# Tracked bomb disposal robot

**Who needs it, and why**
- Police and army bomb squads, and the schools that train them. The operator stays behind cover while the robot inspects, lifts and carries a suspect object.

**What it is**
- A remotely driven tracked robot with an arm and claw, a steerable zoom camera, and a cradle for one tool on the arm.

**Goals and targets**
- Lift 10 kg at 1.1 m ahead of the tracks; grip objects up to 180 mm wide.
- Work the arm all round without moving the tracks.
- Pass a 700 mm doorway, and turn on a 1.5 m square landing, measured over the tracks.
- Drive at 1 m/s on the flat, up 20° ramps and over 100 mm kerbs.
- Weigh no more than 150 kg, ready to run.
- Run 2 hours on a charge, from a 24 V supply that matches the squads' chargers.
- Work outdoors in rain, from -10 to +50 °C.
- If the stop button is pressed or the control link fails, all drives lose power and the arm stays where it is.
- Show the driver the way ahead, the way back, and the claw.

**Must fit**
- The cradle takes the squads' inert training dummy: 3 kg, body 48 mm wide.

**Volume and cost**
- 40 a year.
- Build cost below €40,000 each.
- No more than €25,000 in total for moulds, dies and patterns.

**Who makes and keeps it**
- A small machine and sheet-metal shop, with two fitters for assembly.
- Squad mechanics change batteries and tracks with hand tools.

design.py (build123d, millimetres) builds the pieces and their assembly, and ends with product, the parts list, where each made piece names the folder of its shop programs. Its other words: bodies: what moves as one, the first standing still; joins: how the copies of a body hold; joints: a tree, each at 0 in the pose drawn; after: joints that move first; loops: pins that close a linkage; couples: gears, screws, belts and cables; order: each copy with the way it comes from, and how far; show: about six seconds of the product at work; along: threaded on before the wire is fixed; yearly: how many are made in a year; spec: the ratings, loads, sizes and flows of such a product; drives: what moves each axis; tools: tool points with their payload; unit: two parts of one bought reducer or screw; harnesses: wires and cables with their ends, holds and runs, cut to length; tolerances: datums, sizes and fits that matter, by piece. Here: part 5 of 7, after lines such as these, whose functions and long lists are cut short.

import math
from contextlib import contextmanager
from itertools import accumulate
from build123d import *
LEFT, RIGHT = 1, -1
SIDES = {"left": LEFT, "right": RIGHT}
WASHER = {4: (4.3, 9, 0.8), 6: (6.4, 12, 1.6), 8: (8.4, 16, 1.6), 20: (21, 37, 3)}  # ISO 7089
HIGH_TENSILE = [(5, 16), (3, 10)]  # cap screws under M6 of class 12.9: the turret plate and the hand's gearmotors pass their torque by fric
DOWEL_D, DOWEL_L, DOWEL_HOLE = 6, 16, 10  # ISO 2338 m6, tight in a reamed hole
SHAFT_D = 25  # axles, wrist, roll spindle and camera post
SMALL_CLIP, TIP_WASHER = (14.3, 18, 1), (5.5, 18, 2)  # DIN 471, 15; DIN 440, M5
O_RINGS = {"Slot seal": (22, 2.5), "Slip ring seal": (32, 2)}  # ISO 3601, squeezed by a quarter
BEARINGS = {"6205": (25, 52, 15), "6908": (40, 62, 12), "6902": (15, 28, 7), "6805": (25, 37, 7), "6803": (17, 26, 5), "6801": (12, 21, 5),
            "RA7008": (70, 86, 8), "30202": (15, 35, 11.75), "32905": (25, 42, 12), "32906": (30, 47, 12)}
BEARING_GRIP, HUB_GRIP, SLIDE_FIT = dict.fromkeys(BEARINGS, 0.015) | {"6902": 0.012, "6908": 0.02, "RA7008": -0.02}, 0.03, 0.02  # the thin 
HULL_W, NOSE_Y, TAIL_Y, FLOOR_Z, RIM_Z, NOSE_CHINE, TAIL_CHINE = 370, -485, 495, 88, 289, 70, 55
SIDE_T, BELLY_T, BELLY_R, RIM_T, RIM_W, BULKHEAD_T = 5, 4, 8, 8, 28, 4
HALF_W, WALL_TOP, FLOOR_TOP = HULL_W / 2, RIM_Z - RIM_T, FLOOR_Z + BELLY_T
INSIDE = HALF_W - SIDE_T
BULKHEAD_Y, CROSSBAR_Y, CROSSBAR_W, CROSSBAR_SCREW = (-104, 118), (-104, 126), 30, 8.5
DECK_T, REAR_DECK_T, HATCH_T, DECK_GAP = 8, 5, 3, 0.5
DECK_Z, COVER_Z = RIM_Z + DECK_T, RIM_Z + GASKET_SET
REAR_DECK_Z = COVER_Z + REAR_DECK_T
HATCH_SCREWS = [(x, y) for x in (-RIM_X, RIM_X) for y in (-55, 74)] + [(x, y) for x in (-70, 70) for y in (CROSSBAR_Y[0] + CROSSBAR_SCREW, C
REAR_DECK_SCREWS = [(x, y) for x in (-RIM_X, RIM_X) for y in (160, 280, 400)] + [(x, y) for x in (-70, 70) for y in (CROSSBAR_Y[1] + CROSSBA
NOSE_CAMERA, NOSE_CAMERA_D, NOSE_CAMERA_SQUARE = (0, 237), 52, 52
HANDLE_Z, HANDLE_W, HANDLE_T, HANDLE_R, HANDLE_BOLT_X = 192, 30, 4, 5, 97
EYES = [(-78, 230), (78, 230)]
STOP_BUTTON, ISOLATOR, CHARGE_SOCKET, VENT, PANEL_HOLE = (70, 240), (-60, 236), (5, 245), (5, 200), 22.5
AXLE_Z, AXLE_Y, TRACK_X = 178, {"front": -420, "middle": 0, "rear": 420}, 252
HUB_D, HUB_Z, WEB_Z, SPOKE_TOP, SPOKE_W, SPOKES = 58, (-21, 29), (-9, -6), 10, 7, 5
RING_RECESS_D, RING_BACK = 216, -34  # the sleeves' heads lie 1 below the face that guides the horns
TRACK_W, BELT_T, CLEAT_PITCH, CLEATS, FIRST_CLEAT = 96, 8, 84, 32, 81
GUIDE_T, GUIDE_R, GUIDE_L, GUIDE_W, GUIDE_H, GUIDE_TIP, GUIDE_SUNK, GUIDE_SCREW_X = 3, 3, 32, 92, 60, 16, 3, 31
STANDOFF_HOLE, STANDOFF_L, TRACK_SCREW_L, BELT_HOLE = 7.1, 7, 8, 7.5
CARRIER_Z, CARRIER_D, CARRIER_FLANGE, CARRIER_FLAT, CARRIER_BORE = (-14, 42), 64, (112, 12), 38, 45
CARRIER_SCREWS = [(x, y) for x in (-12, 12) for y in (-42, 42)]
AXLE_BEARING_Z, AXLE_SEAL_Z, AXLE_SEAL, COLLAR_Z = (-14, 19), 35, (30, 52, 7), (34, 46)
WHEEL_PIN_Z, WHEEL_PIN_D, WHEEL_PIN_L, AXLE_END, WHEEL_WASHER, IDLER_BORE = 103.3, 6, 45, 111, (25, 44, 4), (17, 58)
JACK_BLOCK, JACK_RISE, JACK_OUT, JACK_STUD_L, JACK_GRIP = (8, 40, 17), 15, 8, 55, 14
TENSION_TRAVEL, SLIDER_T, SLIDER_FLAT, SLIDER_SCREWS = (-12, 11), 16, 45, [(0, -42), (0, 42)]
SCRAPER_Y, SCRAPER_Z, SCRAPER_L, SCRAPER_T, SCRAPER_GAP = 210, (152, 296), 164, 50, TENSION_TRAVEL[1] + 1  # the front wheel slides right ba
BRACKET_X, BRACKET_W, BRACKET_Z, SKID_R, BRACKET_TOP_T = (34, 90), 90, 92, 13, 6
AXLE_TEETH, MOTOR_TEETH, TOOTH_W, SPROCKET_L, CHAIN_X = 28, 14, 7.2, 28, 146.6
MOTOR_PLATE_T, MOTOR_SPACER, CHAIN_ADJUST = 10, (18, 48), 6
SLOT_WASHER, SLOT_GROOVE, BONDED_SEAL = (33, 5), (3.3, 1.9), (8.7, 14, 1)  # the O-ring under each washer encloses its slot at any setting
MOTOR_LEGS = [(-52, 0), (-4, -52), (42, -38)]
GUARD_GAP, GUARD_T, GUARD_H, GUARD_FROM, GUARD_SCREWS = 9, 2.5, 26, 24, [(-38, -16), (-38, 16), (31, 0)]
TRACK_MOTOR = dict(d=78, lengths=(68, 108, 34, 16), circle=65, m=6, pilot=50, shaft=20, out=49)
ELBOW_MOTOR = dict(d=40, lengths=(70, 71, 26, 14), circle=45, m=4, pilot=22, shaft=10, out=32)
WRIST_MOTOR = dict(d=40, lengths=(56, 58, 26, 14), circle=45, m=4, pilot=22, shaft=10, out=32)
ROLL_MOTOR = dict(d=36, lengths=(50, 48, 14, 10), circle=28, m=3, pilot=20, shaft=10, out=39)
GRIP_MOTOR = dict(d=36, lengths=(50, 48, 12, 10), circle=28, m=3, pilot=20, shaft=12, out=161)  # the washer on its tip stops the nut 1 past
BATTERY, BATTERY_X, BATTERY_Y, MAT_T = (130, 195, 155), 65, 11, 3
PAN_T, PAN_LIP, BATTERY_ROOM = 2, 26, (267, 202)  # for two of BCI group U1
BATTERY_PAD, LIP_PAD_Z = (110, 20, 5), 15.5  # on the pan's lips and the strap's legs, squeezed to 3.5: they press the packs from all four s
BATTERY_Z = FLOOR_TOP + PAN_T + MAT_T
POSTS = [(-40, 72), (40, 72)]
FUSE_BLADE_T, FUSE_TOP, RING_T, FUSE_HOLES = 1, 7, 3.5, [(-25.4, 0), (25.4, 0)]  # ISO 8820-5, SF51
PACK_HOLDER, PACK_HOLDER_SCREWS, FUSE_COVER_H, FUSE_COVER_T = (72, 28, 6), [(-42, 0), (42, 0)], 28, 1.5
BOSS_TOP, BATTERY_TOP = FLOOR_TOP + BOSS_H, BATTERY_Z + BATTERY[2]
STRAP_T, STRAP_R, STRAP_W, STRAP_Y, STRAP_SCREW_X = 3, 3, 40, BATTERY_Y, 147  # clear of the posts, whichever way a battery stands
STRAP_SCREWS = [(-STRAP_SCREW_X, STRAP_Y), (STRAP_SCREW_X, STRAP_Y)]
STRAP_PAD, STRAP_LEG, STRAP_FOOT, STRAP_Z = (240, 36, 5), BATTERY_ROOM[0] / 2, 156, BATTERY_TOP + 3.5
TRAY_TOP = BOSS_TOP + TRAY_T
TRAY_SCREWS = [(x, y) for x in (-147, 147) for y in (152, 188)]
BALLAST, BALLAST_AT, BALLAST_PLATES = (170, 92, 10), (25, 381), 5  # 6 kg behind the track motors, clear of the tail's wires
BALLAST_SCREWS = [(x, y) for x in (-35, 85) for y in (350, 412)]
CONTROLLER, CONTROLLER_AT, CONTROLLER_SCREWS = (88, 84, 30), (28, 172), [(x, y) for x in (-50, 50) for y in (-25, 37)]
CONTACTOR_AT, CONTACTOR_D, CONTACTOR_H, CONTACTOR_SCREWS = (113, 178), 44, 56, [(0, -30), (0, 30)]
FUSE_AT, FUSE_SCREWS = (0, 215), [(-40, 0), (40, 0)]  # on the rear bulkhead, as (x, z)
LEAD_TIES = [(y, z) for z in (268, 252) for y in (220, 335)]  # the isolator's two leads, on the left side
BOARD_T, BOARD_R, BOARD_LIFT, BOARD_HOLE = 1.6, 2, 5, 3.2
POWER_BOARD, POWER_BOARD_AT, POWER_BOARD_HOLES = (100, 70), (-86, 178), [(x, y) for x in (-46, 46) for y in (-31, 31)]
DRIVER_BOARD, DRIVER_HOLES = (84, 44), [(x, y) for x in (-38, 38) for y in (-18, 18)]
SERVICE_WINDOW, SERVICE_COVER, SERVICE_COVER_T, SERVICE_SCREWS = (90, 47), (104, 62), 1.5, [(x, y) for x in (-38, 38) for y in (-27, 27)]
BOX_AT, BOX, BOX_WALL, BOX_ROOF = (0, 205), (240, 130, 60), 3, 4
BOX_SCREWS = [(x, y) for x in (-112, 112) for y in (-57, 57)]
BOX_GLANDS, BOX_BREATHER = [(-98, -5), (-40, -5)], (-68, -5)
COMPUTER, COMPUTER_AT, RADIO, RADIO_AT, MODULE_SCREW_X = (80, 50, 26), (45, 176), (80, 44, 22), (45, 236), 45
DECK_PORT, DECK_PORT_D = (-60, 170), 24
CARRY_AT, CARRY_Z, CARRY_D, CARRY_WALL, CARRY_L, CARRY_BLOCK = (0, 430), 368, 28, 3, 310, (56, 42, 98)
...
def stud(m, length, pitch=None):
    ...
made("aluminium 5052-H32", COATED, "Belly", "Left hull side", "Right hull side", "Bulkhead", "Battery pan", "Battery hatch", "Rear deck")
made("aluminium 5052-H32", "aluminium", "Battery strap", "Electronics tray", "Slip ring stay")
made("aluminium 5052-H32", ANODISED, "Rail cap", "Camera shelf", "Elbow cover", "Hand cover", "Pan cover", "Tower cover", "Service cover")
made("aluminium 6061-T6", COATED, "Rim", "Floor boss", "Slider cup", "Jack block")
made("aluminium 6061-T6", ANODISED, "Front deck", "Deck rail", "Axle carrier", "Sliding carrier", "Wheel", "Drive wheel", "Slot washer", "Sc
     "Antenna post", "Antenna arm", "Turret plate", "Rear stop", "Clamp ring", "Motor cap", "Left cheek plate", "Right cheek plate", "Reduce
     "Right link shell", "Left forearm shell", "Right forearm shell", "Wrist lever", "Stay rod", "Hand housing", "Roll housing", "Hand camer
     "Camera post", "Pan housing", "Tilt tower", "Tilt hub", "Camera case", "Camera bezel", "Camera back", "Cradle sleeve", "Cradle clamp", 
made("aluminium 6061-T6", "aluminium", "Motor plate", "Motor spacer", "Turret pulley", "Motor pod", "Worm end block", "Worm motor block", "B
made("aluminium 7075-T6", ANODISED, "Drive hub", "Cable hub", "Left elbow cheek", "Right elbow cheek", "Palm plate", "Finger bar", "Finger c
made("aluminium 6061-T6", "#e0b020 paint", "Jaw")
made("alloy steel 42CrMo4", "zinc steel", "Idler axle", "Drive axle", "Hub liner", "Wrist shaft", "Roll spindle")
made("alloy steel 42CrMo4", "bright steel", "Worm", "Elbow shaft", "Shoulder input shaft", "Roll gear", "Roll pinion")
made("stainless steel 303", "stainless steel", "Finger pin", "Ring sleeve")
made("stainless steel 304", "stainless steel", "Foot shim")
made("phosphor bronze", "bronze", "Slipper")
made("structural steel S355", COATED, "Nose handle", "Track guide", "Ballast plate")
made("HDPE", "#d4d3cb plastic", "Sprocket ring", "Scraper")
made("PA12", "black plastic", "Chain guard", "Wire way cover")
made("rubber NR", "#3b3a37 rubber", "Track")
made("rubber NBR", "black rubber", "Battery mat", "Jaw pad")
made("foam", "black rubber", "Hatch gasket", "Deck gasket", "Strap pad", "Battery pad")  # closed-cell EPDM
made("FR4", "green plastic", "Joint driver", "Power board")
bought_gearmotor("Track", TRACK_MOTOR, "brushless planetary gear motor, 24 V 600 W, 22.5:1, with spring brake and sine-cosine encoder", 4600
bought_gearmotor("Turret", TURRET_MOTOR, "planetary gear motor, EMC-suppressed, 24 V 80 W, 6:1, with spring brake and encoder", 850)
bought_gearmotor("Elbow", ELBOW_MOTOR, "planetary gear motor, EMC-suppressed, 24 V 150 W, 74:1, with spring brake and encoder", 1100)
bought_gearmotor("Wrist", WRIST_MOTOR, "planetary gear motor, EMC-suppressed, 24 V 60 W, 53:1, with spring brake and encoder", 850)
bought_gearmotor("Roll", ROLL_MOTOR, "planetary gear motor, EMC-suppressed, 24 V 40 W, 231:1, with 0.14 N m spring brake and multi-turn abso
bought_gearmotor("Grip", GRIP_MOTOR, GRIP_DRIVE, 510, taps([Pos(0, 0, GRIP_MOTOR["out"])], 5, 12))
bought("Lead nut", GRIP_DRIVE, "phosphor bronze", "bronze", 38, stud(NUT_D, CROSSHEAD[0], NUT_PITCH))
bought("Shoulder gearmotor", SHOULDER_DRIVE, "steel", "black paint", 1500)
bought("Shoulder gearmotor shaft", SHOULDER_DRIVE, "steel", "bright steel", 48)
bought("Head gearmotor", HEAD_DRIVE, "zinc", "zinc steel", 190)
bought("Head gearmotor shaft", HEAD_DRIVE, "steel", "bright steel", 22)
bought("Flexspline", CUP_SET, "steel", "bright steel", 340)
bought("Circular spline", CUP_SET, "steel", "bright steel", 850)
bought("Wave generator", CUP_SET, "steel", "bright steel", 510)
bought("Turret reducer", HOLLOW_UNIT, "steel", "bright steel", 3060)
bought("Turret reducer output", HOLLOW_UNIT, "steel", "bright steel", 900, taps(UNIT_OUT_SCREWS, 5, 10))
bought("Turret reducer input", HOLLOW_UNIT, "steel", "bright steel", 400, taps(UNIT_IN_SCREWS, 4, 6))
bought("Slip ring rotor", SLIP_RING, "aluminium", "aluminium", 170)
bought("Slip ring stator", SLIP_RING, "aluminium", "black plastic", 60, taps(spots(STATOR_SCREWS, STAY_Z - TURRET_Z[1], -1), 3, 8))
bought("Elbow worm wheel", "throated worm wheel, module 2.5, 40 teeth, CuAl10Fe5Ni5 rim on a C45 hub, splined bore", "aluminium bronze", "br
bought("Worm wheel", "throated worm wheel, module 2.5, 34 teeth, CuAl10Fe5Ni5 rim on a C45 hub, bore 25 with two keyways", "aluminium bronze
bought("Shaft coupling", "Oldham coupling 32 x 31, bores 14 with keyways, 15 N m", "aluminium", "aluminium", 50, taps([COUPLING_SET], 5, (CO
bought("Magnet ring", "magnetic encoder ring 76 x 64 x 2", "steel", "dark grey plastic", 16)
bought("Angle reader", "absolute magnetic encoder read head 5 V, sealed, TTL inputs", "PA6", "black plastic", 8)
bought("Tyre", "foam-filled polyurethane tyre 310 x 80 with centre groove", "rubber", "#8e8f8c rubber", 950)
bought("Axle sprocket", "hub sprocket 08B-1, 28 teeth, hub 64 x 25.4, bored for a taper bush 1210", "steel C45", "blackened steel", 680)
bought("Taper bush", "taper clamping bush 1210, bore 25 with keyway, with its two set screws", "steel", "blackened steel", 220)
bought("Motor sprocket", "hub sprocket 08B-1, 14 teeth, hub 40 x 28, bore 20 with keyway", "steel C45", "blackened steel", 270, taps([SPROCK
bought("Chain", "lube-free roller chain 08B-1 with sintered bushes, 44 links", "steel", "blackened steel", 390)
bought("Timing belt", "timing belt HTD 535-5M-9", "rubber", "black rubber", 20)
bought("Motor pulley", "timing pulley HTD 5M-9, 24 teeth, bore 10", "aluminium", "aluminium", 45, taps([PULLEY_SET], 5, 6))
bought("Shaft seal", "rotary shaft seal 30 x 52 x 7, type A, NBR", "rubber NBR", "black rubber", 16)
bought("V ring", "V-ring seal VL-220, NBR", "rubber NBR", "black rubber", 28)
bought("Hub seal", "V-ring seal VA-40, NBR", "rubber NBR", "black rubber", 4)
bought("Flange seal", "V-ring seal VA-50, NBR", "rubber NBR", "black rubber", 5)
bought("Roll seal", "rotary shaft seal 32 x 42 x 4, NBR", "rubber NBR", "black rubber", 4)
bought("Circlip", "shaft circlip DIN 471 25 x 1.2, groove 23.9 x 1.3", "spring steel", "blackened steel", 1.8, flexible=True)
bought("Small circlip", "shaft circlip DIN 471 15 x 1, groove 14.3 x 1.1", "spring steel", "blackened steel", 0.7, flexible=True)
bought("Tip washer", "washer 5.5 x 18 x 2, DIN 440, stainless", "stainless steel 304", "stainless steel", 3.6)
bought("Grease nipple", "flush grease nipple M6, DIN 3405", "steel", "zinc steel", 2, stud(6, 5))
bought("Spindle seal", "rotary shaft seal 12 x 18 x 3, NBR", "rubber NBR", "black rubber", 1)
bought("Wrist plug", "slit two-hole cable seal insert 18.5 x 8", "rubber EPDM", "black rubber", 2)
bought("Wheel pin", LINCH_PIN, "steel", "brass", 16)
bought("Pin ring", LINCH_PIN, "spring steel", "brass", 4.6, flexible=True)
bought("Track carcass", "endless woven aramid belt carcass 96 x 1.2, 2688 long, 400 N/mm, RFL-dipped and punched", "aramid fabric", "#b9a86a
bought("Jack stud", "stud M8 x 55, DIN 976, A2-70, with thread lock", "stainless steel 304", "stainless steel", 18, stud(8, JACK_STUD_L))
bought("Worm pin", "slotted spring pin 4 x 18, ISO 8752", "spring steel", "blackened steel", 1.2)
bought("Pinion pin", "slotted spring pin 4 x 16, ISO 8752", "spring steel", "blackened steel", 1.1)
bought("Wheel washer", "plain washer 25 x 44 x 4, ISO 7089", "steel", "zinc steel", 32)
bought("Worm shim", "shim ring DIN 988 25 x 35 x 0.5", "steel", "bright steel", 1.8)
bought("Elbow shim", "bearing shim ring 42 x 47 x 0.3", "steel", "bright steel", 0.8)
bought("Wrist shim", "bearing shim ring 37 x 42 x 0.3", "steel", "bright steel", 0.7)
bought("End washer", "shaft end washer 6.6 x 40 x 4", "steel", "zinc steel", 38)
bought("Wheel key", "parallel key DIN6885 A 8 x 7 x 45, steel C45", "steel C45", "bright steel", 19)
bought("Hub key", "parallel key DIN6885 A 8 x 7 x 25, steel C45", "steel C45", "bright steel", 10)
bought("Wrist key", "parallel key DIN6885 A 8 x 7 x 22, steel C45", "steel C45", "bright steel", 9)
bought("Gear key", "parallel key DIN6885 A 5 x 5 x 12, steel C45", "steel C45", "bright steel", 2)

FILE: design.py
bought("Short bush", "wrapped composite bush 8 x 10 x 12", "steel with bronze and PTFE lining", "tin-plated steel", 2.5)
bought("Long bush", "wrapped composite bush 8 x 10 x 20", "steel with bronze and PTFE lining", "tin-plated steel", 4.2)
bought("Board spacer", "round spacer M3 x 5, bore 3.2, outside 6, aluminium", "aluminium", "aluminium", 0.3)
bought("Tall spacer", "round spacer M3 x 8, bore 3.2, outside 6, aluminium", "aluminium", "aluminium", 0.4)
bought("Track screw", "washer-head screw M5 x 8, washer 20, with threadlocker patch", "steel", "zinc steel", 5, stud(5, TRACK_SCREW_L))
bought("Guide standoff", "self-clinching threaded standoff M5 x 7", "steel", "zinc steel", 1, taps([FLIP], 5, STANDOFF_L))
bought("Gasket stop", "round spacer M5 x 2, bore 5.5, outside 8, aluminium", "aluminium", "aluminium", 0.15)
bought("Tie screw", "extra long socket screw M4 x 120", "stainless steel 304", "stainless steel", 12, taps([Pos(0, 0, 20 - TIE_SCREW_L)], 4, 20, True))
bought("Eye bolt", "eye bolt M8 x 16, stainless A2", "stainless steel 304", "stainless steel", 50, stud(8, EYE_STUD))
bought("Wing screw", "wing screw M6 x 30, DIN 316, zinc steel", "steel", "blackened steel", 17, stud(6, WING_L))
bought("Thumb screw", "wing screw M6 x 10, DIN 316, zinc steel", "steel", "blackened steel", 13, stud(6, THUMB_L))
bought("Rubber cap", "push-on rubber cap for a 50 tube", "rubber EPDM", "#3b3a37 rubber", 22)
bought("Buffer", "rubber buffer 20 x 25 with M6 stud", "rubber", "black rubber", 14, stud(6, 10))
bought("Vent", "membrane vent M6", "PA6", "black plastic", 1, stud(6, 7))
bought("Breather", "capped breather M6, nickel-plated brass", "brass", "chrome", 8, stud(6, 5))
bought("Tube plug", "ribbed plug for 28 x 3 tube", "rubber EPDM", "black rubber", 6)
bought("Deck grommet", "rubber grommet for a 24 hole in a 5 wall, bore 19", "rubber EPDM", "black rubber", 3)
bought("Cheek grommet", "push-in rubber grommet for an 18 hole, bore 15", "rubber EPDM", "black rubber", 0.5)
bought("Lamp grommet", "push-in rubber grommet for a 6.5 hole, bore 4", "rubber EPDM", "black rubber", 0.2)
bought("Tie mount", "adhesive cable tie mount 12 x 12", "PA6", "black plastic", 0.3)
bought("Tie saddle", "screw-on cable tie mount 22 x 12, M4", "PA6", "black plastic", 0.6)
bought("Cable clip", "P-clip 6 mm, nylon, M4", "PA6", "black plastic", 1)
bought("Toggle latch", "over-centre draw latch, 52 x 76 base, stainless", "stainless steel 304", "stainless steel", 240)
bought("Latch keeper", "angle keeper for draw latch, stainless", "stainless steel 304", "stainless steel", 50)
bought("Battery", "LiFePO4 battery 12.8 V 45 Ah, size U1, with protection (BMS) for 100 A, 200 A for 10 s, and thermistor", "ABS", "dark grey plastic", 6400, taps(spots(POSTS, BATTERY[2] + TERMINAL_H, -1), 6, STUD_L[6], True))
bought("Pack fuse", "bolt-down fuse 125 A 32 V, ISO 8820-5 SF51", "copper", "black plastic", 12)
COVERED_HOLDER = "holder for an SF51 fuse, 32 V 300 A, two M8 studs, with clip-on cover"
bought("Pack fuse holder", COVERED_HOLDER, "PA6", "black plastic", 50, taps(spots(FUSE_HOLES, PACK_HOLDER[2] + TERMINAL_H, -1), 8, STUD_L[8], True))
bought("Fuse cover", COVERED_HOLDER, "PA6", "black plastic", 10)
for name, m, grams in (("Terminal nut", 6, 3.3), ("Fuse nut", 8, 7)):
    bought(name, f"serrated flange nut M{m}, DIN 6923, zinc steel", "steel", "zinc steel", grams, taps([FLIP], m, m))
bought("Charge socket", "two-pole panel socket 32 V 10 A with sealing cap, 22 mm mounting", "PA6", "black plastic", 20, stud(22, 14, 1))
bought("Track controller", "dual brushless motor controller 24 V, 2 x 60 A, CAN, with safe-stop input, brake outputs and a 10 A fused auxiliary output", "aluminium", "aluminium", 380)
bought("Contactor", "sealed contactor 24 V coil 3 W, 150 A", "PA6", "black plastic", 190)
bought("Fuse holder", "two-way bolt-down fuse block with common feed, 100 A and 7.5 A 32 V fuses", "PA6", "black plastic", 70)
bought("Computer", "vehicle computer 12 V 10 W with CAN, watchdog contact, video encoder and tilt sensor", "aluminium", "aluminium", 160)
bought("Radio", "mesh radio module 12 V 8 W", "aluminium", "aluminium", 120)
bought("Stop button", "emergency stop button 22 mm, 40 mm head, twist release, 1 NC, short body", "PA6", "red plastic", 45, stud(22, 14, 1))
bought("Isolator", "battery isolator switch 32 V 150 A, 22 mm mounting", "PA6", "black plastic", 90, stud(22, 14, 1))
bought("Panel nut", "panel nut M22 x 1", "PA6", "black plastic", 2, taps([FLIP], 22, 5, pitch=1))
bought("Antenna", "omnidirectional rod antenna, 50 ohm, on a stud base with SMA socket", "glass fibre", "black plastic", 380, stud(16, AERIAL_ARM_T))
bought("Drive camera", "flanged drive camera with LED ring 12 V 3 W", "aluminium", "grey paint", 170, taps(spots(square_of(NOSE_CAMERA_SQUARE), -BELLY_T), 5, 8))
bought("Rear camera", "sealed rear camera 12 V 2 W", "aluminium", "black paint", 180, taps(spots(REAR_CAMERA_SCREWS, 0, -1), 4, 9))
bought("Claw camera", "sealed claw camera with lamps 12 V 3 W", "aluminium", "black paint", 210)
bought("Sight camera", "round camera with LED ring 12 V 3 W", "aluminium", "grey paint", 260)
bought("Pointer", "laser pointer module 12 V 0.5 W", "aluminium", "black paint", 130)
bought("Zoom camera", "zoom block camera 12 V 4 W", "aluminium", "dark grey plastic", 260, taps(spots(ZOOM_SCREWS, 0, -1), 4, 8))
bought("Training tool", "inert solid polyurethane training dummy", "TPU", "dark grey plastic", 2900, taps(TOOL_TAPS, 4, 13))
bought("Window", "glass window 60 x 3", "glass", "clear", 21)
bought("Cheek lamp", "LED bar 12 V 2 W", "PC", "white plastic", 10)
bought("Head lamp", "LED flood lamp 12 V 5 W", "aluminium", "aluminium", 45)
for name, standard in {"Dowel": "ISO2338 6x16", "Crosshead pin": "ISO2338 6x22", "Roll dowel": "ISO2338 4x12", "Lock nut": "ISO7040 M8", "E clip": "DIN6799 6"}.items():
    PIECES[name] = {"bought": standard}
PIECES.update({name: {"bought": f"ORING {bore_d}x{cord}"} for name, (bore_d, cord) in O_RINGS.items()})
bought("Bonded seal", "bonded sealing washer M8, 8.7 x 14 x 1, stainless with NBR lip", "stainless steel 304", "stainless steel", 0.6)
GLANDS = ("Thick cable gland", "Thin cable gland")
PIECES.update({name: {"bought": "GLAND M12", "finish": "black plastic"} for name in GLANDS})
for size, sold_as, grams in [("6205", "", 0), ("6805", "", 0), ("6801", "", 0), ("6902", "", 0), ("6803", "", 0), ("6908", "sealed ball bearing 6908-2RS, 40 x 62 x 12", 112),
                             ("32905", "tapered roller bearing 32905, cone and cup, 25 x 42 x 12", 64), ("32906", "tapered roller bearing 32906, cone and cup, 30 x 47 x 12", 72),
                             ("RA7008", "sealed crossed roller bearing RA7008, 70 x 86 x 8", 100), ("30202", "tapered roller bearing, cone and cup, 15 x 35 x 11.75", 50)]:
    for ring in (f"Inner ring {size}", f"Outer ring {size}"):
        PIECES[ring] = {"bought": sold_as, "material": "bearing steel 100Cr6", "finish": "bright steel", "grams": grams / 2} if sold_as else {"bought": f"BEARING {size}"}
SCREW_STANDARDS = {"Cap screw": "ISO4762", "Button screw": "ISO7380", "Countersunk screw": "ISO10642", "Set screw": "ISO4026", "Bolt": "ISO4017"}
CAP, BUTTON, COUNTERSUNK, SET, BOLT = SCREW_STANDARDS


# ======== Assembly: where each copy lies, what it moves with, and the order in which it goes in ========
# Front deck, axle carriers, radio box, motor cap, the turret plate's screws, the cheeks' feet, the arm's seams and its covers are bedded in a film of sealant that is not drawn

COPIES, BODIES, JOINS, ORDER = {}, {"hull": []}, [], []
BENCHES, MOVING, AXLES = [ORDER], ["hull"], {}
UP, DOWN, OUT_OF_HULL, IN_HULL = (0, 0, 1), (0, 0, -1), (0, 0, 220), 60


@contextmanager
def moving(body):
    MOVING.append(body)
    yield
    MOVING.pop()


@contextmanager
def bench(group, frame=HERE, way=UP, travel=150, **how):
    """What is fitted inside is built aside as a group, and then goes in as one."""
    BENCHES.append([])
    yield
    ORDER.append({"group": group, "steps": BENCHES.pop()})
    put([f"@{group}"], frame, way, travel, **how)


def copy(name, place, body=None):
    COPIES.setdefault(name, []).append(place)
    label = f"{name}-{len(COPIES[name])}"
    BODIES.setdefault(body or MOVING[-1], []).append(label)
    return label


def way_out_of_hull(frame, way=UP, clear=IN_HULL):
    return [[round(clear * v, 4) for v in heading(frame, way)], list(OUT_OF_HULL)]


def put(copies, frame=HERE, way=UP, travel=60, path=(), in_hull=0, **how):
    moves = [[round(v, 4) for v in (frame * Pos(*move)).position - frame.position] for move in path]
    if in_hull:
        moves = way_out_of_hull(frame, way, in_hull)
    BENCHES[-1].append({"put": copies, **({} if "in_place" in how else {"path": moves} if moves else {"from": heading(frame, way), "travel": travel}), **how})


def fit(name, place, way=UP, travel=60, join=(), **how):
    """One copy, which comes from way in its own coordinates; join is the kind of join and the copies it is made with."""
    label = copy(name, place)
    put([label], place, way, travel, **how)
    JOINS.extend([label, other, join[0]] for other in join[1:])
    return label


def fit_all(name, places, way=UP, travel=30, join=(), **how):
    labels = [copy(name, place) for place in places]
    put(labels, places[0], way, travel, **how)
    JOINS.extend([label, other, join[0]] for label in labels for other in join[1:])
    return labels


def screws(kind, m, length, places, washer=False, **how):
    if washer:
        PIECES[f"Washer M{m}"] = {"bought": f"ISO7089 M{m}"}
        fit_all(f"Washer M{m}", places, travel=10, **how)
        places = [place * Pos(0, 0, WASHER[m][2]) for place in places]
    grade = {SET: "45H", COUNTERSUNK: "10.9", CAP: "12.9" if m >= 6 or (m, length) in HIGH_TENSILE else "A2-70"}.get(kind, "A2-70")
    finish = {"A2-70": "stainless steel", "12.9": "zinc flake steel"}.get(grade, "zinc steel")
    PIECES[f"{kind} M{m}x{length}"] = {"bought": f"{SCREW_STANDARDS[kind]} M{m}x{length} {grade} with thread lock", "finish": finish}
    return fit_all(f"{kind} M{m}x{length}", places, travel=length + 5, **how)


def unit(parts, frame, way=UP, travel=60, **how):
    """The parts of a bought unit, each (name, place, body), in one step."""
    labels = [copy(*part) for part in parts]
    put(labels, frame, way, travel, **how)
    return labels


def bearing(size, place, inner_body, outer_body, way=UP, travel=30):
    return unit([(f"Inner ring {size}", place, inner_body), (f"Outer ring {size}", place, outer_body)], place, way, travel)


def pressed(seat, *copies):
    JOINS.extend([label, seat, "press"] for label in copies)


def gearmotor(name, place, body, turn=0, **how):
    return unit([(f"{name} gearmotor", place, None), (f"{name} gearmotor shaft", place * Rot(0, 0, turn), body)], place, DOWN, **how)


def mount_board(name, place, holes, spacer=None, lift=0, screw=6):
    if spacer:
        fit_all(spacer, spots(holes, -lift, frame=place), travel=15)
    fit(name, place)
    screws(CAP, 3, screw, spots(holes, BOARD_T, frame=place))


def fit_service_cover(place):
    """place lies on the limb's outer face."""
    fit("Service cover", place * Pos(0, 0, -SERVICE_COVER_T), travel=20)
    screws(BUTTON, 3, 5, spots(SERVICE_SCREWS, frame=place))


def fit_tip_washer(place):
    fit("Tip washer", place)
    screws(BUTTON, 5, 12, [place * Pos(0, 0, TIP_WASHER[2])])


def fit_glands(places):
    for name, place in zip(GLANDS, places):
        fit(name, place)


def angle_reader(place):
    """Its back, z = READER_T, lies on the pad."""
    fit("Angle reader", place, DOWN, 40)
    screws(BUTTON, 3, 10, spots(READER_SCREWS, 0, -1, place))


def weld_hull():
    belly = fit("Belly", BELLY)
    sides = [fit(f"{word.title()} hull side", Pos(side * (INSIDE + SIDE_T / 2) - SIDE_T / 2, 0, 0) * ALONG_X, (0, 0, side), join=("weld", belly)) for word, side in SIDES.items()]
    for side, plate in zip(SIDES.values(), sides):
        fit("Slider cup", hull_wall(side, AXLE_Y["front"], AXLE_Z) * Pos(0, 0, -SIDE_T), DOWN, join=("weld", plate), in_hull=IN_HULL)
        fit("Jack block", jack_place(side) * Pos(0, -JACK_OUT, -JACK_BLOCK[0]), (0, 1, 0), join=("weld", plate))
    walls = [fit("Bulkhead", Pos(0, y, 0) * ALONG_Y, (0, 1, 0), 220, ("weld", belly, *sides)) for y in BULKHEAD_Y]
    fit_all("Floor boss", spots(TRAY_SCREWS + STRAP_SCREWS + BALLAST_SCREWS, FLOOR_TOP), travel=220, join=("weld", belly))
    fit("Battery pan", Pos(0, BATTERY_Y, FLOOR_TOP) * BELLY, travel=220, join=("weld", belly))
    fit("Rim", Pos(0, 0, WALL_TOP), join=("weld", belly, *sides, *walls))


def fit_nose_and_tail():
    camera, bolts = NOSE * Pos(*NOSE_CAMERA), [(s * HANDLE_BOLT_X, HANDLE_Z) for s in (-1, 1)]
    fit("Drive camera", camera, DOWN)
    screws(BUTTON, 5, 12, spots(square_of(NOSE_CAMERA_SQUARE), frame=camera))
    fit("Nose handle", NOSE * Pos(0, HANDLE_Z))
    screws(BUTTON, 8, 20, spots(bolts, HANDLE_T, frame=NOSE))
    fit_all("Eye bolt", spots(EYES, frame=NOSE))
    fit_all("Lock nut", spots(bolts + EYES, -BELLY_T, -1, NOSE), in_hull=IN_HULL)
    for name, at in (("Stop button", STOP_BUTTON), ("Isolator", ISOLATOR), ("Charge socket", CHARGE_SOCKET)):
        fit(name, TAIL * Pos(*at), travel=80)
        fit("Panel nut", TAIL * Pos(*at, -BELLY_T) * FLIP, travel=70)
    fit("Vent", TAIL * Pos(*VENT))


TRAY = Pos(0, 0, TRAY_TOP)
FUSE_PLACE = Pos(0, BULKHEAD_Y[1] + BULKHEAD_T / 2, 0) * Rot(0, 0, 180) * ALONG_Y * Pos(*FUSE_AT)
BATTERIES = [Pos(side * BATTERY_X, BATTERY_Y, BATTERY_Z) for side in (RIGHT, LEFT)]
PACK_FUSE_PLACE = Pos(0, STRAP_Y, STRAP_Z + STRAP_T)
POWER_BOARD_PLACE = TRAY * Pos(*POWER_BOARD_AT, BOARD_LIFT)
LEAD_SADDLES = [Plane((INSIDE, y, z), (0, 0, 1), (-1, 0, 0)).location for y, z in LEAD_TIES]


def fit_supply():
    fit_all("Tie saddle", LEAD_SADDLES, in_hull=IN_HULL)
    screws(BUTTON, 4, 6, [place * Pos(*TIE_SCREW_AT, 2) for place in LEAD_SADDLES], in_hull=IN_HULL)
    with bench("tray", path=[(0, 0, 10), (0, 40, 0), (0, 0, 200)]):
        fit("Electronics tray", Pos(0, 0, BOSS_TOP))
        for name, at, holes in (("Track controller", CONTROLLER_AT, CONTROLLER_SCREWS), ("Contactor", CONTACTOR_AT, CONTACTOR_SCREWS)):
            fit(name, TRAY * Pos(*at))
            screws(CAP, 4, 8, spots(shifted(holes, at), FOOT_T, frame=TRAY))
        mount_board("Power board", POWER_BOARD_PLACE, POWER_BOARD_HOLES, "Board spacer", BOARD_LIFT, 12)
    screws(CAP, 6, 16, spots(TRAY_SCREWS, TRAY_TOP), washer=True)
    fit("Fuse holder", FUSE_PLACE)
    screws(CAP, 4, 8, spots(FUSE_SCREWS, FOOT_T, frame=FUSE_PLACE), in_hull=IN_HULL)
    fit("Battery mat", Pos(0, BATTERY_Y, BATTERY_Z - MAT_T), travel=220, join=("glue", "Battery pan-1"))
    for way in (-1, 1):
        lip = Plane((0, BATTERY_Y + way * BATTERY_ROOM[1] / 2, FLOOR_TOP + LIP_PAD_Z), (-way, 0, 0), (0, -way, 0)).location
        fit_all("Battery pad", spots([(-BATTERY_X, 0), (BATTERY_X, 0)], frame=lip), path=[(0, 0, 20), (0, -220, 0)], join=("glue", "Battery pan-1"))
    for place in BATTERIES:
        fit("Battery", place, travel=220)
    with bench("battery strap", travel=220):
        strap = fit("Battery strap", Pos(0, STRAP_Y, 0))
        fit("Pack fuse holder", PACK_FUSE_PLACE)
        screws(BUTTON, 4, 6, spots(PACK_HOLDER_SCREWS, FOOT_T, frame=PACK_FUSE_PLACE))
        fit("Strap pad", Pos(0, STRAP_Y, STRAP_Z) * FLIP, travel=170, join=("glue", strap))
        for way in (-1, 1):
            fit("Battery pad", Plane((way * STRAP_LEG, STRAP_Y, BATTERY_Z + BATTERY[2] / 2), UP, (-way, 0, 0)).location, join=("glue", strap))
    screws(CAP, 6, 16, spots(STRAP_SCREWS, BOSS_TOP + STRAP_T), washer=True)
    fit("Pack fuse", PACK_FUSE_PLACE * Pos(0, 0, PACK_HOLDER[2] + TERMINAL_H))


def fit_ballast():
    """Loose plates, so that their number can follow from the weighed robot."""
    for k in range(BALLAST_PLATES):
        fit("Ballast plate", Pos(0, 0, BOSS_TOP + k * BALLAST[2]), travel=220)
    screws(CAP, 6, 60, spots(BALLAST_SCREWS, BOSS_TOP + BALLAST_PLATES * BALLAST[2]), washer=True)


def connect_batteries():
    """The nuts lie on the leads' ring terminals."""
    fit_all("Fuse nut", spots(FUSE_HOLES, PACK_HOLDER[2] + TERMINAL_H + FUSE_BLADE_T + RING_T, frame=PACK_FUSE_PLACE))
    fit("Fuse cover", PACK_FUSE_PLACE, join=("snap", "Pack fuse holder-1"))
    fit_all("Terminal nut", [post for place in BATTERIES for post in spots(POSTS, BATTERY[2] + TERMINAL_H + RING_T, frame=place)])


def hull_wall(side, y=0, z=0):
    """On the hull's side, with z pointing outward."""
    return Pos(side * HALF_W, y, z) * ALONG_X * outward(side)


def jack_place(side):
    """Where the tension stud leaves the nose: y outward, z forward."""
    return NOSE * Pos(side * (HALF_W + JACK_OUT), AXLE_Z + JACK_RISE) * Rot(0, 0, -90 * side)


def axle_place(side, end):
    return hull_wall(side, AXLE_Y[end], AXLE_Z) * Rot(0, 0, side * DRIVE_TURN)


def fit_axle(word, side, end):
    """No press force passes the balls: the outboard bearing goes on the axle first, then into the carrier by its outer ring; the inboard one is pressed by both rings."""
    wall, shaft, body = hull_wall(side, AXLE_Y[end], AXLE_Z), axle_place(side, end), f"{word} {end} wheel"
    with bench(f"{word} {end} axle", wall):
        carrier = fit("Sliding carrier" if end == "front" else "Axle carrier", wall)
        inboard, outboard = [wall * Pos(0, 0, z) for z in AXLE_BEARING_Z]
        with moving(body), bench(f"{word} {end} shaft", wall, travel=120):
            axle = AXLES[word, end] = fit("Drive axle" if end == "rear" else "Idler axle", shaft)
            rings = [bearing("6205", outboard, body, "hull", DOWN, 90)]
        rings.append(bearing("6205", inboard, body, "hull", DOWN, 60))
        fit("Shaft seal", wall * Pos(0, 0, AXLE_SEAL_Z), travel=90, join=("press", carrier))
        pressed(axle, *[inner for inner, _ in rings])
        pressed(carrier, *[outer for _, outer in rings])
        with moving(body):
            fit("Circlip", shaft * Pos(0, 0, CARRIER_Z[0]) * FLIP, travel=40)
            for place in WHEEL_KEYS[:1 + (end == "rear")]:
                fit("Wheel key", shaft * place, join=("press", axle))
            if end == "rear":
                fit("Hub key", shaft * key_place(SPROCKET_KEY_Z), join=("press", axle))
    if end == "front":
        screws(CAP, 8, 35, spots(SLIDER_SCREWS, SLIDER_T, frame=wall), washer=True)
        fit("Jack stud", jack_place(side) * Pos(0, 0, NOSE_Y - AXLE_Y["front"] + SLIDER_FLAT - JACK_GRIP + JACK_STUD_L))
        fit("Lock nut", jack_place(side))
    else:
        screws(CAP, 8, 16, spots(CARRIER_SCREWS, -SIDE_T, -1, wall), in_hull=IN_HULL)
    if end == "rear":
        sprocket, bush = [copy(name, shaft * Pos(0, 0, SPROCKET_Z), body) for name in ("Axle sprocket", "Taper bush")]
        for label in (sprocket, bush):
            put([label], path=[(-side * 45, 0, 0), (0, -40, 0), OUT_OF_HULL])
        JOINS.extend([bush, other, "press"] for other in (sprocket, axle))


def track_motor_place(side):
    return chain_frame(side, INSIDE - MOTOR_SPACER[1] - MOTOR_PLATE_T) * Pos(CHAIN.centres, 0) * outward(side)

def fit_track_drive(word, side):
    face, turn = track_motor_place(side), side * CHAIN.small_turn(CHAIN_START)
    sprocket = face * Rot(0, 0, turn) * Pos(0, 0, TRACK_MOTOR["out"] - SPROCKET_L)
    with bench(f"{word} drive", path=[(-side * 16, 0, 0), (0, 0, 12), (-side * 9, 0, 0), OUT_OF_HULL]):
        fit("Motor plate", face)
        gearmotor("Track", face, f"{word} motor shaft", turn)
        screws(CAP, 6, 20, [face * place for place in motor_screws(TRACK_MOTOR, MOTOR_PLATE_T)])
        guard = fit("Chain guard", face * Pos(0, 0, MOTOR_PLATE_T))
        screws(BUTTON, 4, 10, spots(GUARD_SCREWS, MOTOR_PLATE_T + GUARD_T, frame=face))
        with moving(f"{word} motor shaft"):
            fit("Motor sprocket", sprocket)
            screws(SET, 6, 10, [sprocket * SPROCKET_SET])
        fit_all("Motor spacer", spots(MOTOR_LEGS[:1], MOTOR_PLATE_T, frame=face), join=("press", guard))
    for place, clear in zip(spots(MOTOR_LEGS[1:], MOTOR_PLATE_T, frame=face), {LEFT: ((0, 0, 45), (0, 0, 50)), RIGHT: ((0, -35, -25), (0, -30, 30))}[side]):
        put([copy("Motor spacer", place)], path=[clear, (-side * 30, 0, 0), (0, -40, 20), OUT_OF_HULL])
    outside = face * Pos(0, 0, MOTOR_PLATE_T + MOTOR_SPACER[1] + SIDE_T)
    for name, z in (("Slot seal", SLOT_GROOVE[1] / 2), ("Slot washer", 0), ("Bonded seal", SLOT_WASHER[1])):
        fit_all(name, spots(MOTOR_LEGS, z, frame=outside))
    screws(BOLT, 8, 70, spots(MOTOR_LEGS, SLOT_WASHER[1] + BONDED_SEAL[2], frame=outside))


def scraper_place(side, y):
    return Pos(side * HALF_W, y, SCRAPER_Z[0]) * Rot(0, 0, 90 - 90 * side)


def build_wheel(word, side, end):
    wheel = axle_place(side, end) * Pos(0, 0, TRACK_X - HALF_W)
    with moving(f"{word} {end} wheel"), bench(f"{word} {end} wheel", wheel):
        if end == "rear":
            rim = fit("Drive wheel", wheel)
            fit("Hub liner", wheel, join=("press", rim))
            fit("Sprocket ring", wheel, DOWN, 90)
            fit_all("Ring sleeve", spots(RING_BOLTS, RING_BACK, frame=wheel), DOWN, 40)
            screws(CAP, 8, 20, spots(RING_BOLTS, WEB_Z[1], frame=wheel))
        else:
            rim = fit("Wheel", wheel)
            fit("Tyre", wheel, DOWN, 90, ("glue", rim))


def build_track(word, side):
    track = Pos(side * TRACK_X, 0, AXLE_Z) * ALONG_X
    with bench(f"{word} track", in_place="wound"):
        carcass = fit("Track carcass", track)
        fit("Track", track, join=("overmould", carcass), in_place="poured")
        for n, place in enumerate(GUIDE_PLACES, 1):
            with bench(f"{word} guide {n}", track * place, travel=20):
                guide = fit("Track guide", track * place)
                fit_all("Guide standoff", spots(GUIDE_HOLES, GUIDE_T - STANDOFF_L, frame=track * place), travel=10, join=("press", guide))  # clinched, the head flush in the sheet
            fit_all("Track screw", spots(GUIDE_HOLES, GUIDE_SUNK - BELT_T, -1, track * place), travel=10)


def fit_running_gear(word, side):
    """The track is endless, so it is laid round its wheels and scrapers while they are loose and can be pushed together.

    All then slide on as one, with the front axle right back. The chain is still off, so the rear axle turns to meet the keyways.
    """
    seats = [scraper_place(side, y) for y in (-SCRAPER_Y, SCRAPER_Y)]
    with bench(f"{word} running gear", hull_wall(side)):
        for end in AXLE_Y:
            build_wheel(word, side, end)
        for n, seat in enumerate(seats, 1):
            with bench(f"{word} scraper {n}", hull_wall(side)):
                fit("Scraper bracket", seat)
                fit("Scraper", seat * Pos(TRACK_X - HALF_W, 0, AXLE_Z - SCRAPER_Z[0]) * ALONG_X)
                screws(CAP, 8, 25, spots(SCRAPER_SCREWS, -BRACKET_TOP_T, -1, seat))
        build_track(word, side)
    for seat in seats:
        screws(BUTTON, 8, 20, [seat * place * Pos(0, 0, SIDE_T) for place in BRACKET_SCREWS], in_hull=48)
    for end in AXLE_Y:
        with moving(f"{word} {end} wheel"):
            fit("Wheel washer", axle_place(side, end) * Pos(0, 0, TRACK_X - HALF_W + HUB_Z[1]))
            pin = axle_place(side, end) * Pos(0, 0, WHEEL_PIN_Z)
            fit("Wheel pin", pin, path=[(WHEEL_PIN_L, 0, 0), (0, 0, 40)], join=("clamp", AXLES[word, end]))
            fit("Pin ring", pin, travel=20)  # it hangs on the pin, and swings down
    fit("Chain", chain_frame(side), in_place="threaded")


BOX_TOP = Pos(*BOX_AT, REAR_DECK_Z + BOX[2])
SHELF_PLACE = Pos(MAST_AT[0] + NECK_X, MAST_AT[1], NECK_TOP)
AERIAL_ARM = Pos(POST_AT[0] - AERIAL_REACH, POST_AT[1], AERIAL_ARM_Z)


def fit_rear_deck():
    top, carry, head = Pos(0, 0, REAR_DECK_Z), Pos(*CARRY_AT, REAR_DECK_Z) * ALONG_X, Pos(*MAST_AT, MAST_HEAD_Z)
    fit("Deck gasket", Pos(0, 0, RIM_Z))
    fit_all("Gasket stop", spots(REAR_DECK_SCREWS, RIM_Z))
    with bench("rear deck", travel=60):
        deck = fit("Rear deck", Pos(0, 0, COVER_Z))
        fit("Deck grommet", Pos(*DECK_PORT, COVER_Z), travel=15, join=("press", deck))
        for name, at in (("Computer", COMPUTER_AT), ("Radio", RADIO_AT)):
            fit(name, top * Pos(*at))
            screws(CAP, 4, 8, spots(shifted(MODULE_SCREWS, at), FOOT_T, frame=top))
        fit("Radio box", top * Pos(*BOX_AT))
        screws(CAP, 5, 16, spots(shifted(BOX_SCREWS, BOX_AT), COVER_Z, -1))
        fit_glands(spots(BOX_GLANDS, frame=BOX_TOP))
        fit("Breather", BOX_TOP * Pos(*BOX_BREATHER))
        fit("Carry block", carry, (0, 1, 0))
        bar = fit("Carry bar", carry * Pos(0, CARRY_HEIGHT), travel=200)
        screws(SET, 6, 10, [Pos(*CARRY_AT, CARRY_Z + CARRY_D / 2 + 10)])
        for way in (-1, 1):
            fit_all("Tube plug", spots([(0, CARRY_HEIGHT)], way * CARRY_L / 2, way, carry), join=("press", bar))
        fit("Mast", top * Pos(*MAST_AT))
        screws(CAP, 8, 20, spots(shifted(CARRY_SCREWS, CARRY_AT) + [MAST_AT], COVER_Z, -1))
        fit("Mast head", head, travel=90)
        fit("Mast neck", head * Pos(NECK_X, 0))
        fit("Thumb screw", head * THUMB_SCREW)
        screws(BUTTON, 4, 6, [head * MAST_SCREW])
        screws(SET, 6, 8, [head * facing((NECK_X + NECK_D / 2 + 8, 0, MAST_HEAD[3] / 2), (1, 0, 0))])
        fit("Camera shelf", SHELF_PLACE * BELLY)
        screws(CAP, 6, 16, [SHELF_PLACE * Pos(0, 0, SHELF_T)])
        fit("Rear camera", SHELF_PLACE * Pos(*REAR_CAMERA_AT, SHELF_T))
        screws(CAP, 4, 10, spots(shifted(REAR_CAMERA_SCREWS, REAR_CAMERA_AT), 0, -1, SHELF_PLACE))
        fit("Antenna post", top * Pos(*POST_AT))
        screws(COUNTERSUNK, 6, 20, spots([POST_AT], COVER_Z, -1))
        fit("Antenna arm", AERIAL_ARM, (-1, 0, 0))
        fit("Wing screw", AERIAL_ARM * Pos(AERIAL_REACH + POST / 2, 0, AERIAL_ARM_T / 2) * AHEAD)
        screws(CAP, 5, 30, [AERIAL_ARM * INDEX_SCREW])
        fit("Antenna", AERIAL_ARM * Pos(0, 0, AERIAL_ARM_T))
    screws(BUTTON, 5, 16, spots(REAR_DECK_SCREWS, REAR_DECK_Z))
    fit("Hatch gasket", Pos(0, 0, RIM_Z))
    fit_all("Gasket stop", spots(HATCH_SCREWS, RIM_Z))
    fit("Battery hatch", Pos(0, 0, COVER_Z))
    screws(BUTTON, 5, 12, spots(HATCH_SCREWS, COVER_Z + HATCH_T))


def fit_worm(joint, motor, drive, link):
    """The worm with its bearings, blocks and gearmotor is laid into the wheel's throat; both then sink into the shell together."""
    axis, body = drive * WORM_AXIS[joint], f"{joint} worm"
    turn = WORM_TEETH[joint] * ((drive.inverse() * link).orientation.Z - 90)
    near, far = axis * Pos(0, 0, -WORM_SHOULDER) * FLIP, axis * Pos(0, 0, WORM_SHOULDER)
    with bench(body, drive, (0, 1, 0), 60):
        block = fit("Worm motor block", near)
        fit("Outer ring 30202", near, DOWN, 30, ("press", block))
        _, shaft = gearmotor(joint.title(), axis * Pos(0, 0, -WORM_SHOULDER - MOTOR_BLOCK_L), body, turn)
        screws(CAP, 4, 25, spots(circle_of(motor["circle"], 4, 45), 2, -1, near))
        with moving(body):
            with bench(f"{body} with cones", axis):
                worm = fit("Worm", axis * Rot(0, 0, turn))
                for place in (near, far):
                    fit("Inner ring 30202", place, UP, 30, ("press", worm))
            fit("Worm pin", axis * key_place(WORM_PIN, turn, WORM_NECK, WORM_NECK / 2), join=("press", worm, shaft))
        with bench(f"{body} end block", far):
            block = fit("Worm end block", far)
            fit("Worm shim", far * Pos(0, 0, BEARINGS["30202"][2]), DOWN, 30)
            fit("Outer ring 30202", far, DOWN, 30, ("press", block))


def fit_worm_wheel(name, link, shaft):
    wheel = fit(name, link, travel=80, join=("press", shaft))
    fit("Magnet ring", link * Pos(0, 0, WHEEL_FACE / 2), travel=80, join=("glue", wheel))


def fit_cup(size, shim, drive, way, seat):
    """The cup of a worm wheel's bearing, on the side way of the wheel, on its shim."""
    place, = spots([(0, 0)], way * WHEEL_HUB, way, drive)
    fit(shim, place * Pos(0, 0, BEARINGS[size][2]), DOWN, 40)
    fit(f"Outer ring {size}", place, DOWN, 40, ("press", seat))


def fit_cone(size, drive, way, shaft, towards=UP):
    fit_all(f"Inner ring {size}", spots([(0, 0)], way * WHEEL_HUB, way, drive), towards, 80, ("press", shaft))


UPPER_BOARD = UPPER * Pos(*UPPER_BOARD_AT, BOARD_LIFT - UPPER_FLOOR)


def build_upper_link():
    drive, bridge = UPPER * ELBOW_DRIVE, UPPER * Pos(UPPER_L, 0, BRIDGE_Z[0])
    right = fit("Right link shell", UPPER)
    fit_all("Dowel", spots(UPPER_DOWELS, -DOWEL_L / 2, frame=UPPER), join=("press", right))
    fit_cup("32906", "Elbow shim", drive, 1, right)
    angle_reader(drive * READER_PLACE)
    mount_board("Joint driver", UPPER_BOARD, DRIVER_HOLES)
    fit("Grease nipple", UPPER * ELBOW_NIPPLE)
    with bench("elbow gear", UPPER):
        with moving("forearm"):
            shaft = fit("Elbow shaft", FORE)
            fit_worm_wheel("Elbow worm wheel", FORE * Pos(0, 0, -ELBOW_WHEEL_Z), shaft)
            for way in (-1, 1):
                fit_cone("32906", drive, way, shaft)
        fit_worm("elbow", ELBOW_MOTOR, drive, FORE)
    with bench("left link shell", UPPER):
        left = fit("Left link shell", UPPER)
        fit("Wire way cover", UPPER, DOWN, join=("glue", left))
        seat = fit("Bearing bridge", bridge, DOWN)
        screws(CAP, 4, 12, spots(circle_of(BRIDGE_CIRCLE, 4, 45), 5, -1, bridge))
        fit_cup("32906", "Elbow shim", drive, -1, seat)
    screws(CAP, 5, 30, spots(UPPER_EDGE_SCREWS + UPPER_BACK_SCREWS, 12 - UPPER_HALF, -1, UPPER))
    fit_service_cover(UPPER * Pos(*UPPER_BOARD_AT, UPPER_HALF))
    fit("Buffer", UPPER * facing((BUFFER_X, UPPER_OUTLINE[0][1], 8), (0, 1, 0)))
    with bench("drive hub", UPPER):
        hub = fit("Drive hub", UPPER)
        inboard, outboard = [SHOULDER * Pos(0, 0, z) for z in SPINDLE_BEARING_Z]
        with moving("shoulder wave generator"):
            with bench("shoulder input shaft", SHOULDER):
                shaft = fit("Shoulder input shaft", SHOULDER)
                rings = [bearing("6902", outboard, None, "upper link", DOWN, 50)]
            rings.append(bearing("6902", inboard, None, "upper link", DOWN))
            fit("Small circlip", SHOULDER * Pos(0, 0, SPINDLE_BEARING_Z[0]) * FLIP, travel=20)
            for place in INPUT_KEYS:
                fit("Gear key", SHOULDER * place, join=("press", shaft))
            fit("Shaft coupling", SHOULDER, DOWN)
            screws(SET, 5, 6, [SHOULDER * COUPLING_SET * Pos(0, 0, (WAVE_BORE - SLIDE_FIT - COUPLING_D) / 2 + 6)])
        pressed(shaft, *[inner for inner, _ in rings])
        pressed(hub, *[outer for _, outer in rings])
    hubs = {LEFT: hub, RIGHT: fit("Cable hub", UPPER * FLIP)}
    for side in hubs:
        screws(CAP, 6, 16, spots(circle_of(HUB_CIRCLE, HUB_SCREWS, 22.5), HUB_TOP - 6, frame=UPPER * outward(side)))
    return hubs


SHOULDER_BOARD = SHOULDER * Pos(0, SHOULDER_BOARD_Y, -PLATE_Z[1] - BOARD_LIFT) * FLIP


def build_shoulder():
    with moving("upper link"):
        hubs = build_upper_link()
    for word, side in SIDES.items():
        with bench(f"{word} cheek", SHOULDER, (0, 0, side)):
            plate, seat = fit(f"{word.title()} cheek plate", SHOULDER), SHOULDER * outward(side) * Pos(0, 0, PLATE_Z[0])
            inner, _ = bearing("RA7008", seat, "upper link", None, DOWN)
            JOINS.append([inner, hubs[side], "glue"])  # retaining compound; each inner ring lies against its hub's shoulder
            fit("Clamp ring", seat * FLIP)
            screws(COUNTERSUNK, 3, 10, spots(CLAMP_RING_SCREWS, CLAMP_RING[2], frame=seat * FLIP))
            fit_all("Dowel", spots(PLATE_DOWELS, side * (PLATE_Z[1] - DOWEL_L / 2), side, SHOULDER), join=("press", plate))
            fit_all("Cheek grommet", spots([CHEEK_PORT], side * PLATE_Z[0], side, SHOULDER), DOWN, 15, ("press", plate))  # filled with sealant round the wires
            fit("Reducer housing" if side == LEFT else "Shoulder motor housing", SHOULDER, (0, 0, side))
            screws(CAP, 5, 20, spots(PLATE_SCREWS, side * (PLATE_Z[0] + 6), -side, SHOULDER))
            fit("Cheek lamp", SHOULDER * lamp_place(side))
            screws(CAP, 3, 12, spots(LAMP_SCREWS, LAMP[2], frame=SHOULDER * lamp_place(side)))
    with moving("upper link"):
        fit("Magnet ring", UPPER * FLIP * Pos(0, 0, JOURNAL_END), join=("glue", hubs[RIGHT]))
    fit("Angle reader", SHOULDER * SHOULDER_READER)
    screws(BUTTON, 3, 8, spots(READER_SCREWS, READER_T, frame=SHOULDER * SHOULDER_READER))
    mount_board("Joint driver", SHOULDER_BOARD, DRIVER_HOLES, "Board spacer", BOARD_LIFT, 12)
    gearmotor("Shoulder", SHOULDER, "shoulder wave generator", travel=110)
    screws(CAP, 4, 16, spots(FLAT_MOTOR_FEET, -PLATE_Z[1] - FLAT_FOOT_T, -1, SHOULDER))
    with moving("upper link"):
        fit("Flexspline", UPPER)
        screws(CAP, CUP_THREAD, 25, spots(circle_of(CUP_CIRCLE, 8), CUP_FLOOR, frame=UPPER))
    fit("Circular spline", SHOULDER)
    screws(CAP, 6, 30, spots([p for p in SPLINE_SCREWS if p not in SPLINE_SCREWS[COVER_BOLTS]], SPLINE_TOP, frame=SHOULDER))
    with moving("shoulder wave generator"):
        fit("Wave generator", SHOULDER)
        fit_tip_washer(SHOULDER * Pos(0, 0, WAVE_HUB_Z[1]))


FORE_BOARD_PLACES = [FORE * Pos(*at, GEAR_ROOM - BOARD_LIFT) * FLIP for at in FORE_BOARDS]
FORE_CLIP_PLACE = FORE * Pos(*FORE_CLIP, FORE_HALF) * Rot(0, 0, 90)


def build_forearm():
    drive = FORE * WRIST_DRIVE
    left = fit("Left forearm shell", FORE)
    fit_all("Dowel", spots(FORE_DOWELS, -DOWEL_L / 2, frame=FORE), join=("press", left))
    fit_cup("32905", "Wrist shim", drive, -1, left)
    with moving("hand"):
        with bench("wrist shaft", WRIST, DOWN, 90):
            shaft = fit("Wrist shaft", WRIST)
            fit_all("Dowel", spots(WRIST_DOWEL, -FORE_HALF - 1, -1, WRIST), join=("press", shaft))
            fit("Flange seal", WRIST * Pos(0, 0, -FORE_HALF) * FLIP, join=("press", shaft))
        fit_cone("32905", drive, -1, shaft, DOWN)
        for place in WRIST_KEYS:
            fit("Wrist key", WRIST * place, path=[(0, 0, 6), (70, 0, 0)], join=("press", shaft))
    fit("Grease nipple", FORE * WRIST_NIPPLE)
    with bench("wrist gear", FORE):
        with moving("hand"):
            fit_worm_wheel("Worm wheel", WRIST, shaft)
        fit_worm("wrist", WRIST_MOTOR, drive, WRIST)
    with moving("hand"):
        fit_cone("32905", drive, 1, shaft)
    with bench("right forearm shell", FORE):
        right = fit("Right forearm shell", FORE)
        fit_cup("32905", "Wrist shim", drive, 1, right)
        angle_reader(drive * READER_PLACE)
        for place in FORE_BOARD_PLACES:
            mount_board("Joint driver", place, DRIVER_HOLES)
        fit_glands(spots(FORE_GLANDS, FORE_HALF, frame=FORE))
        fit("Cable clip", FORE_CLIP_PLACE)
        screws(BUTTON, 4, 8, [FORE_CLIP_PLACE * Pos(0, 0, 2)])
        screws(BUTTON, 4, 6, spots([WRIST_BLEED], FORE_HALF, frame=FORE))
    screws(CAP, 4, 30, spots(FORE_SCREWS, FORE_HALF - 4, frame=FORE))
    for place in spots(FORE_BOARDS, -FORE_HALF, -1, FORE):
        fit_service_cover(place)


def fit_forearm():
    inner, outer = bearing("6908", FORE * Pos(0, 0, -ELBOW_CHEEK_Z[0]) * FLIP, "upper link", None)
    pressed("Left link shell-1", inner)
    with bench("forearm", FORE, DOWN):
        build_forearm()
        fit("Left elbow cheek", FORE, DOWN, join=("press", outer))
        screws(CAP, 8, 35, spots(CHEEK_BOLTS + [CHEEK_NOSE_BOLT], -ELBOW_CHEEK_FLOOR, -1, FORE))
    with bench("right elbow cheek", FORE):
        cheek = fit("Right elbow cheek", FORE)
        fit("Hub seal", FORE * Pos(0, 0, UPPER_HALF), DOWN, join=("press", cheek))
    screws(CAP, 8, 35, spots(CHEEK_BOLTS + [CHEEK_NOSE_BOLT], ELBOW_CHEEK_FLOOR, frame=FORE))
    fit("End washer", FORE * Pos(0, 0, CHEEK_BOSS[1]))
    screws(BUTTON, 6, 16, [FORE * Pos(0, 0, CHEEK_BOSS[1] + END_WASHER[2])])
    for way in (-1, 1):
        fit("Elbow cover", FORE * Pos(0, 0, way * (ELBOW_CHEEK_Z[1] - LID_T / 2) - LID_T / 2), (0, 0, way))
        screws(BUTTON, 3, 8, spots(CHEEK_LID_SCREWS, way * ELBOW_CHEEK_Z[1], way, FORE))


ALONG_HAND = HAND * AHEAD
FINGERS = {"upper": HAND, "lower": HAND * FLIP}
NUT_PLACE = HAND * Pos(nut_x(FINGER_ANGLE), 0)
PINION_TURN = 270 + 180 / PINION_TEETH - (-90 % (360 / ROLL_TEETH)) * ROLL_TEETH / PINION_TEETH


def jaw_place(finger):
    return finger * Pos(KNEE_X, KNEE_Y) * Pos(*polar(BAR_L, FINGER_ANGLE))


def fit_hand():
    faces = {name: ALONG_HAND * Pos(*at, HAND_FRONT - HAND_WALL) for name, at in HAND_MOTORS.items()}
    pinion, swing = ALONG_HAND * Pos(*HAND_MOTORS["roll"]) * Rot(0, 0, PINION_TURN), 15
    with bench("hand", HAND, DOWN):
        housing = fit("Hand housing", HAND)
        fit_all("Roll dowel", spots(ROLL_DOWELS, HAND_FRONT - ROLL_DOWEL[1] / 2, frame=ALONG_HAND), join=("press", housing))
        fit("Motor saddle", ALONG_HAND, (1, 0, 0))
        screws(BUTTON, 4, 12, spots(SADDLE_SCREWS, HAND_HALF, frame=HAND))
        along, aside = polar(220, 180 - swing)  # the grip motor is swung in, lead screw first
        unit([("Grip gearmotor", faces["grip"], None), ("Grip gearmotor shaft", faces["grip"], "lead screw")], faces["grip"], path=[(aside, 0, along)],
             turn={"at": point(faces["grip"] * Pos(GRIP_MOTOR["d"] / 2, 0)), "axis": heading(HAND, (0, -1, 0)), "angle": swing})
        _, shaft = gearmotor("Roll", faces["roll"], "roll pinion", PINION_TURN, path=[(0, 0, -3), (2, 0, 0), (0, 0, -37), (60, 0, 0)])
        screws(CAP, 3, 10, [face * place for face in faces.values() for place in motor_screws(ROLL_MOTOR, HAND_WALL - 4)])
        with moving("roll pinion"):
            gear = fit("Roll pinion", pinion)
            fit("Pinion pin", pinion * key_place(PINION_PIN_X, 0, PINION_HUB_D, PINION_HUB_D / 2), DOWN, 40, ("press", gear, shaft))
        fit("Stay rod", HAND * Pos(*STAY_AT, STAY_ROD_Z[0]))
        screws(BUTTON, 8, 20, spots([STAY_AT], STAY_ROD_Z[0] - STAY_LUG_T, -1, HAND))
    screws(CAP, 5, 14, spots(WRIST_SCREWS, HAND_FLOOR, -1, HAND))
    with bench("wrist lever", WRIST):
        lever = fit("Wrist lever", WRIST)
        fit("Wrist collar", WRIST, DOWN, join=("press", lever))
        fit("Hub seal", WRIST * Pos(0, 0, FORE_HALF), DOWN, join=("press", lever))
    screws(SET, 6, 8, [WRIST * facing((0, SHAFT_D / 2 + 8, LEVER_SET_Z), (0, 1, 0))])
    screws(BUTTON, 8, 20, spots([STAY_AT], WRIST_END, frame=WRIST))
    mount_board("Joint driver", HAND * HAND_BOARD, DRIVER_HOLES, "Tall spacer", HAND_BOARD_LIFT, 14)
    with bench("roll head", ALONG_HAND, travel=170):
        housing = fit("Roll housing", ALONG_HAND)
        rings = [bearing("32905", ALONG_HAND * Pos(0, 0, z) * turn, "claw", None, DOWN) for z, turn in zip(ROLL_BEARING_X, (HERE, FLIP))]
        pressed(housing, bearing("6803", pinion * Pos(0, 0, ROLL_BEARING_X[0]), "roll pinion", None, DOWN)[1])
        fit("Roll seal", ALONG_HAND * Pos(0, 0, HAND_NOSE - ROLL_SEAL[2]), join=("press", housing))
        with moving("claw"):
            spindle = fit("Roll spindle", ALONG_HAND)
            fit("Spindle seal", ALONG_HAND * Pos(0, 0, TONGUE_X[1] - SPINDLE_SEAL[2]), join=("press", spindle))
            fit("Gear key", ALONG_HAND * SPUR_KEY, path=[(0, 0, 4), (-30, 0, 0)], join=("press", spindle))
            fit("Roll gear", ALONG_HAND, DOWN)
            fit("Worm shim", ALONG_HAND * Pos(0, 0, ROLL_CLIP_X), DOWN)
            fit("Circlip", ALONG_HAND * Pos(0, 0, ROLL_CLIP_X) * FLIP, travel=20)
        pressed(spindle, *[inner for inner, _ in rings])
        pressed(housing, *[outer for _, outer in rings])
    screws(CAP, 4, 50, spots(ROLL_SCREWS, HAND_NOSE - 10, frame=ALONG_HAND))
    fit("Hand camera spacer", HAND * Pos(0, 0, HAND_CAMERA_AT[2] + HAND_CAMERA[2] / 2), DOWN)
    fit("Claw camera", HAND, DOWN)
    screws(CAP, 4, 40, spots(HAND_CAMERA_SCREWS, HAND_CAMERA_AT[2] + HAND_CAMERA[2] / 2 - CAMERA_FLOOR, -1, HAND))
    fit("Hand cover", HAND * Pos(0, 0, -HAND_HALF), DOWN, 20)
    screws(BUTTON, 3, 8, spots(HAND_LID_SCREWS, -HAND_HALF, -1, HAND))
    fit("Vent", HAND * Pos(*HAND_VENT, -HAND_HALF) * FLIP)
    fit("Wrist plug", WRIST * Pos(0, 0, WRIST_END), join=("press", "Wrist shaft-1"))


def fit_claw():
    with moving("crosshead"), bench("crosshead", ALONG_HAND, travel=70):
        head = fit("Crosshead", NUT_PLACE)
        fit("Lead nut", NUT_PLACE * AHEAD * Pos(0, 0, CROSSHEAD[0] / 2))  # with thread lock
        fit_all("Crosshead pin", spots([(0, -CROSS_PIN_Y), (0, CROSS_PIN_Y)], -CROSS_PIN_L / 2, frame=NUT_PLACE), join=("press", head))
        for turn in (HERE, FLIP):
            fit("Slipper", NUT_PLACE * turn * Pos(0, 0, PALM_GAP / 2 - SIDE_PLAY), join=("press", head))
    with moving("lead screw"):
        fit_tip_washer(ALONG_HAND * Pos(0, 0, HAND_FRONT - HAND_WALL + GRIP_MOTOR["out"]))
    fit("Palm plate", HAND * Pos(0, 0, PALM_GAP / 2))
    screws(BUTTON, 6, 16, spots(PALM_SCREWS, JAW_W / 2, frame=HAND))
    for word, finger in FINGERS.items():
        jaw = jaw_place(finger)
        with bench(f"{word} finger", finger, (*polar(1, 90 + FINGER_ANGLE + CRANK_SET), 0), 90):
            with moving(f"{word} jaw"):
                tip = fit("Jaw", jaw)
                fit_all("Jaw pad", [jaw * Pos(PAD_X + way * (JAW_GROOVE + PAD[0] / 2), JAW_OUTLINE[0][1], z) * Rot(90, 0, 0) for way in (-1, 1) for z in (-PAD_Z, PAD_Z)], join=("glue", tip))
            for kind, knee in zip(("crank", "bar"), KNEE_PINS):
                place = finger * Pos(*knee) * Rot(0, 0, FINGER_ANGLE)
                with moving(f"{word} {kind}"), bench(f"{word} {kind}", jaw, (0, 1, 0), 60):
                    link = fit(f"Finger {kind}", place)
                    fit("Long bush", place * Pos(0, 0, -KNEE_BUSH_L / 2), join=("press", link))
                    fit("Short bush", place * Pos(BAR_L, 0, -BAR_T / 2), join=("press", link))
            with moving(f"{word} jaw"):
                pin_links(JAW_PINS, jaw)
    fit("Palm plate", HAND * FLIP * Pos(0, 0, PALM_GAP / 2))
    screws(BUTTON, 6, 16, spots(PALM_SCREWS, -JAW_W / 2, -1, HAND))
    for finger in FINGERS.values():
        pin_links(KNEE_PINS, finger)

def pin_links(pins, frame):
    fit_all("Finger pin", spots(pins, JAW_W / 2, frame=frame), travel=50)
    fit_all("E clip", spots(pins, -JAW_W / 2, -1, frame), (-1, 0, 0), 15)


PAN_MOTOR = HEAD * Pos(0, 0, PAN_FLOOR) * FLIP
CAMERA_BACK = CAMERA * Pos(0, 0, CAMERA_X[0]) * FLIP
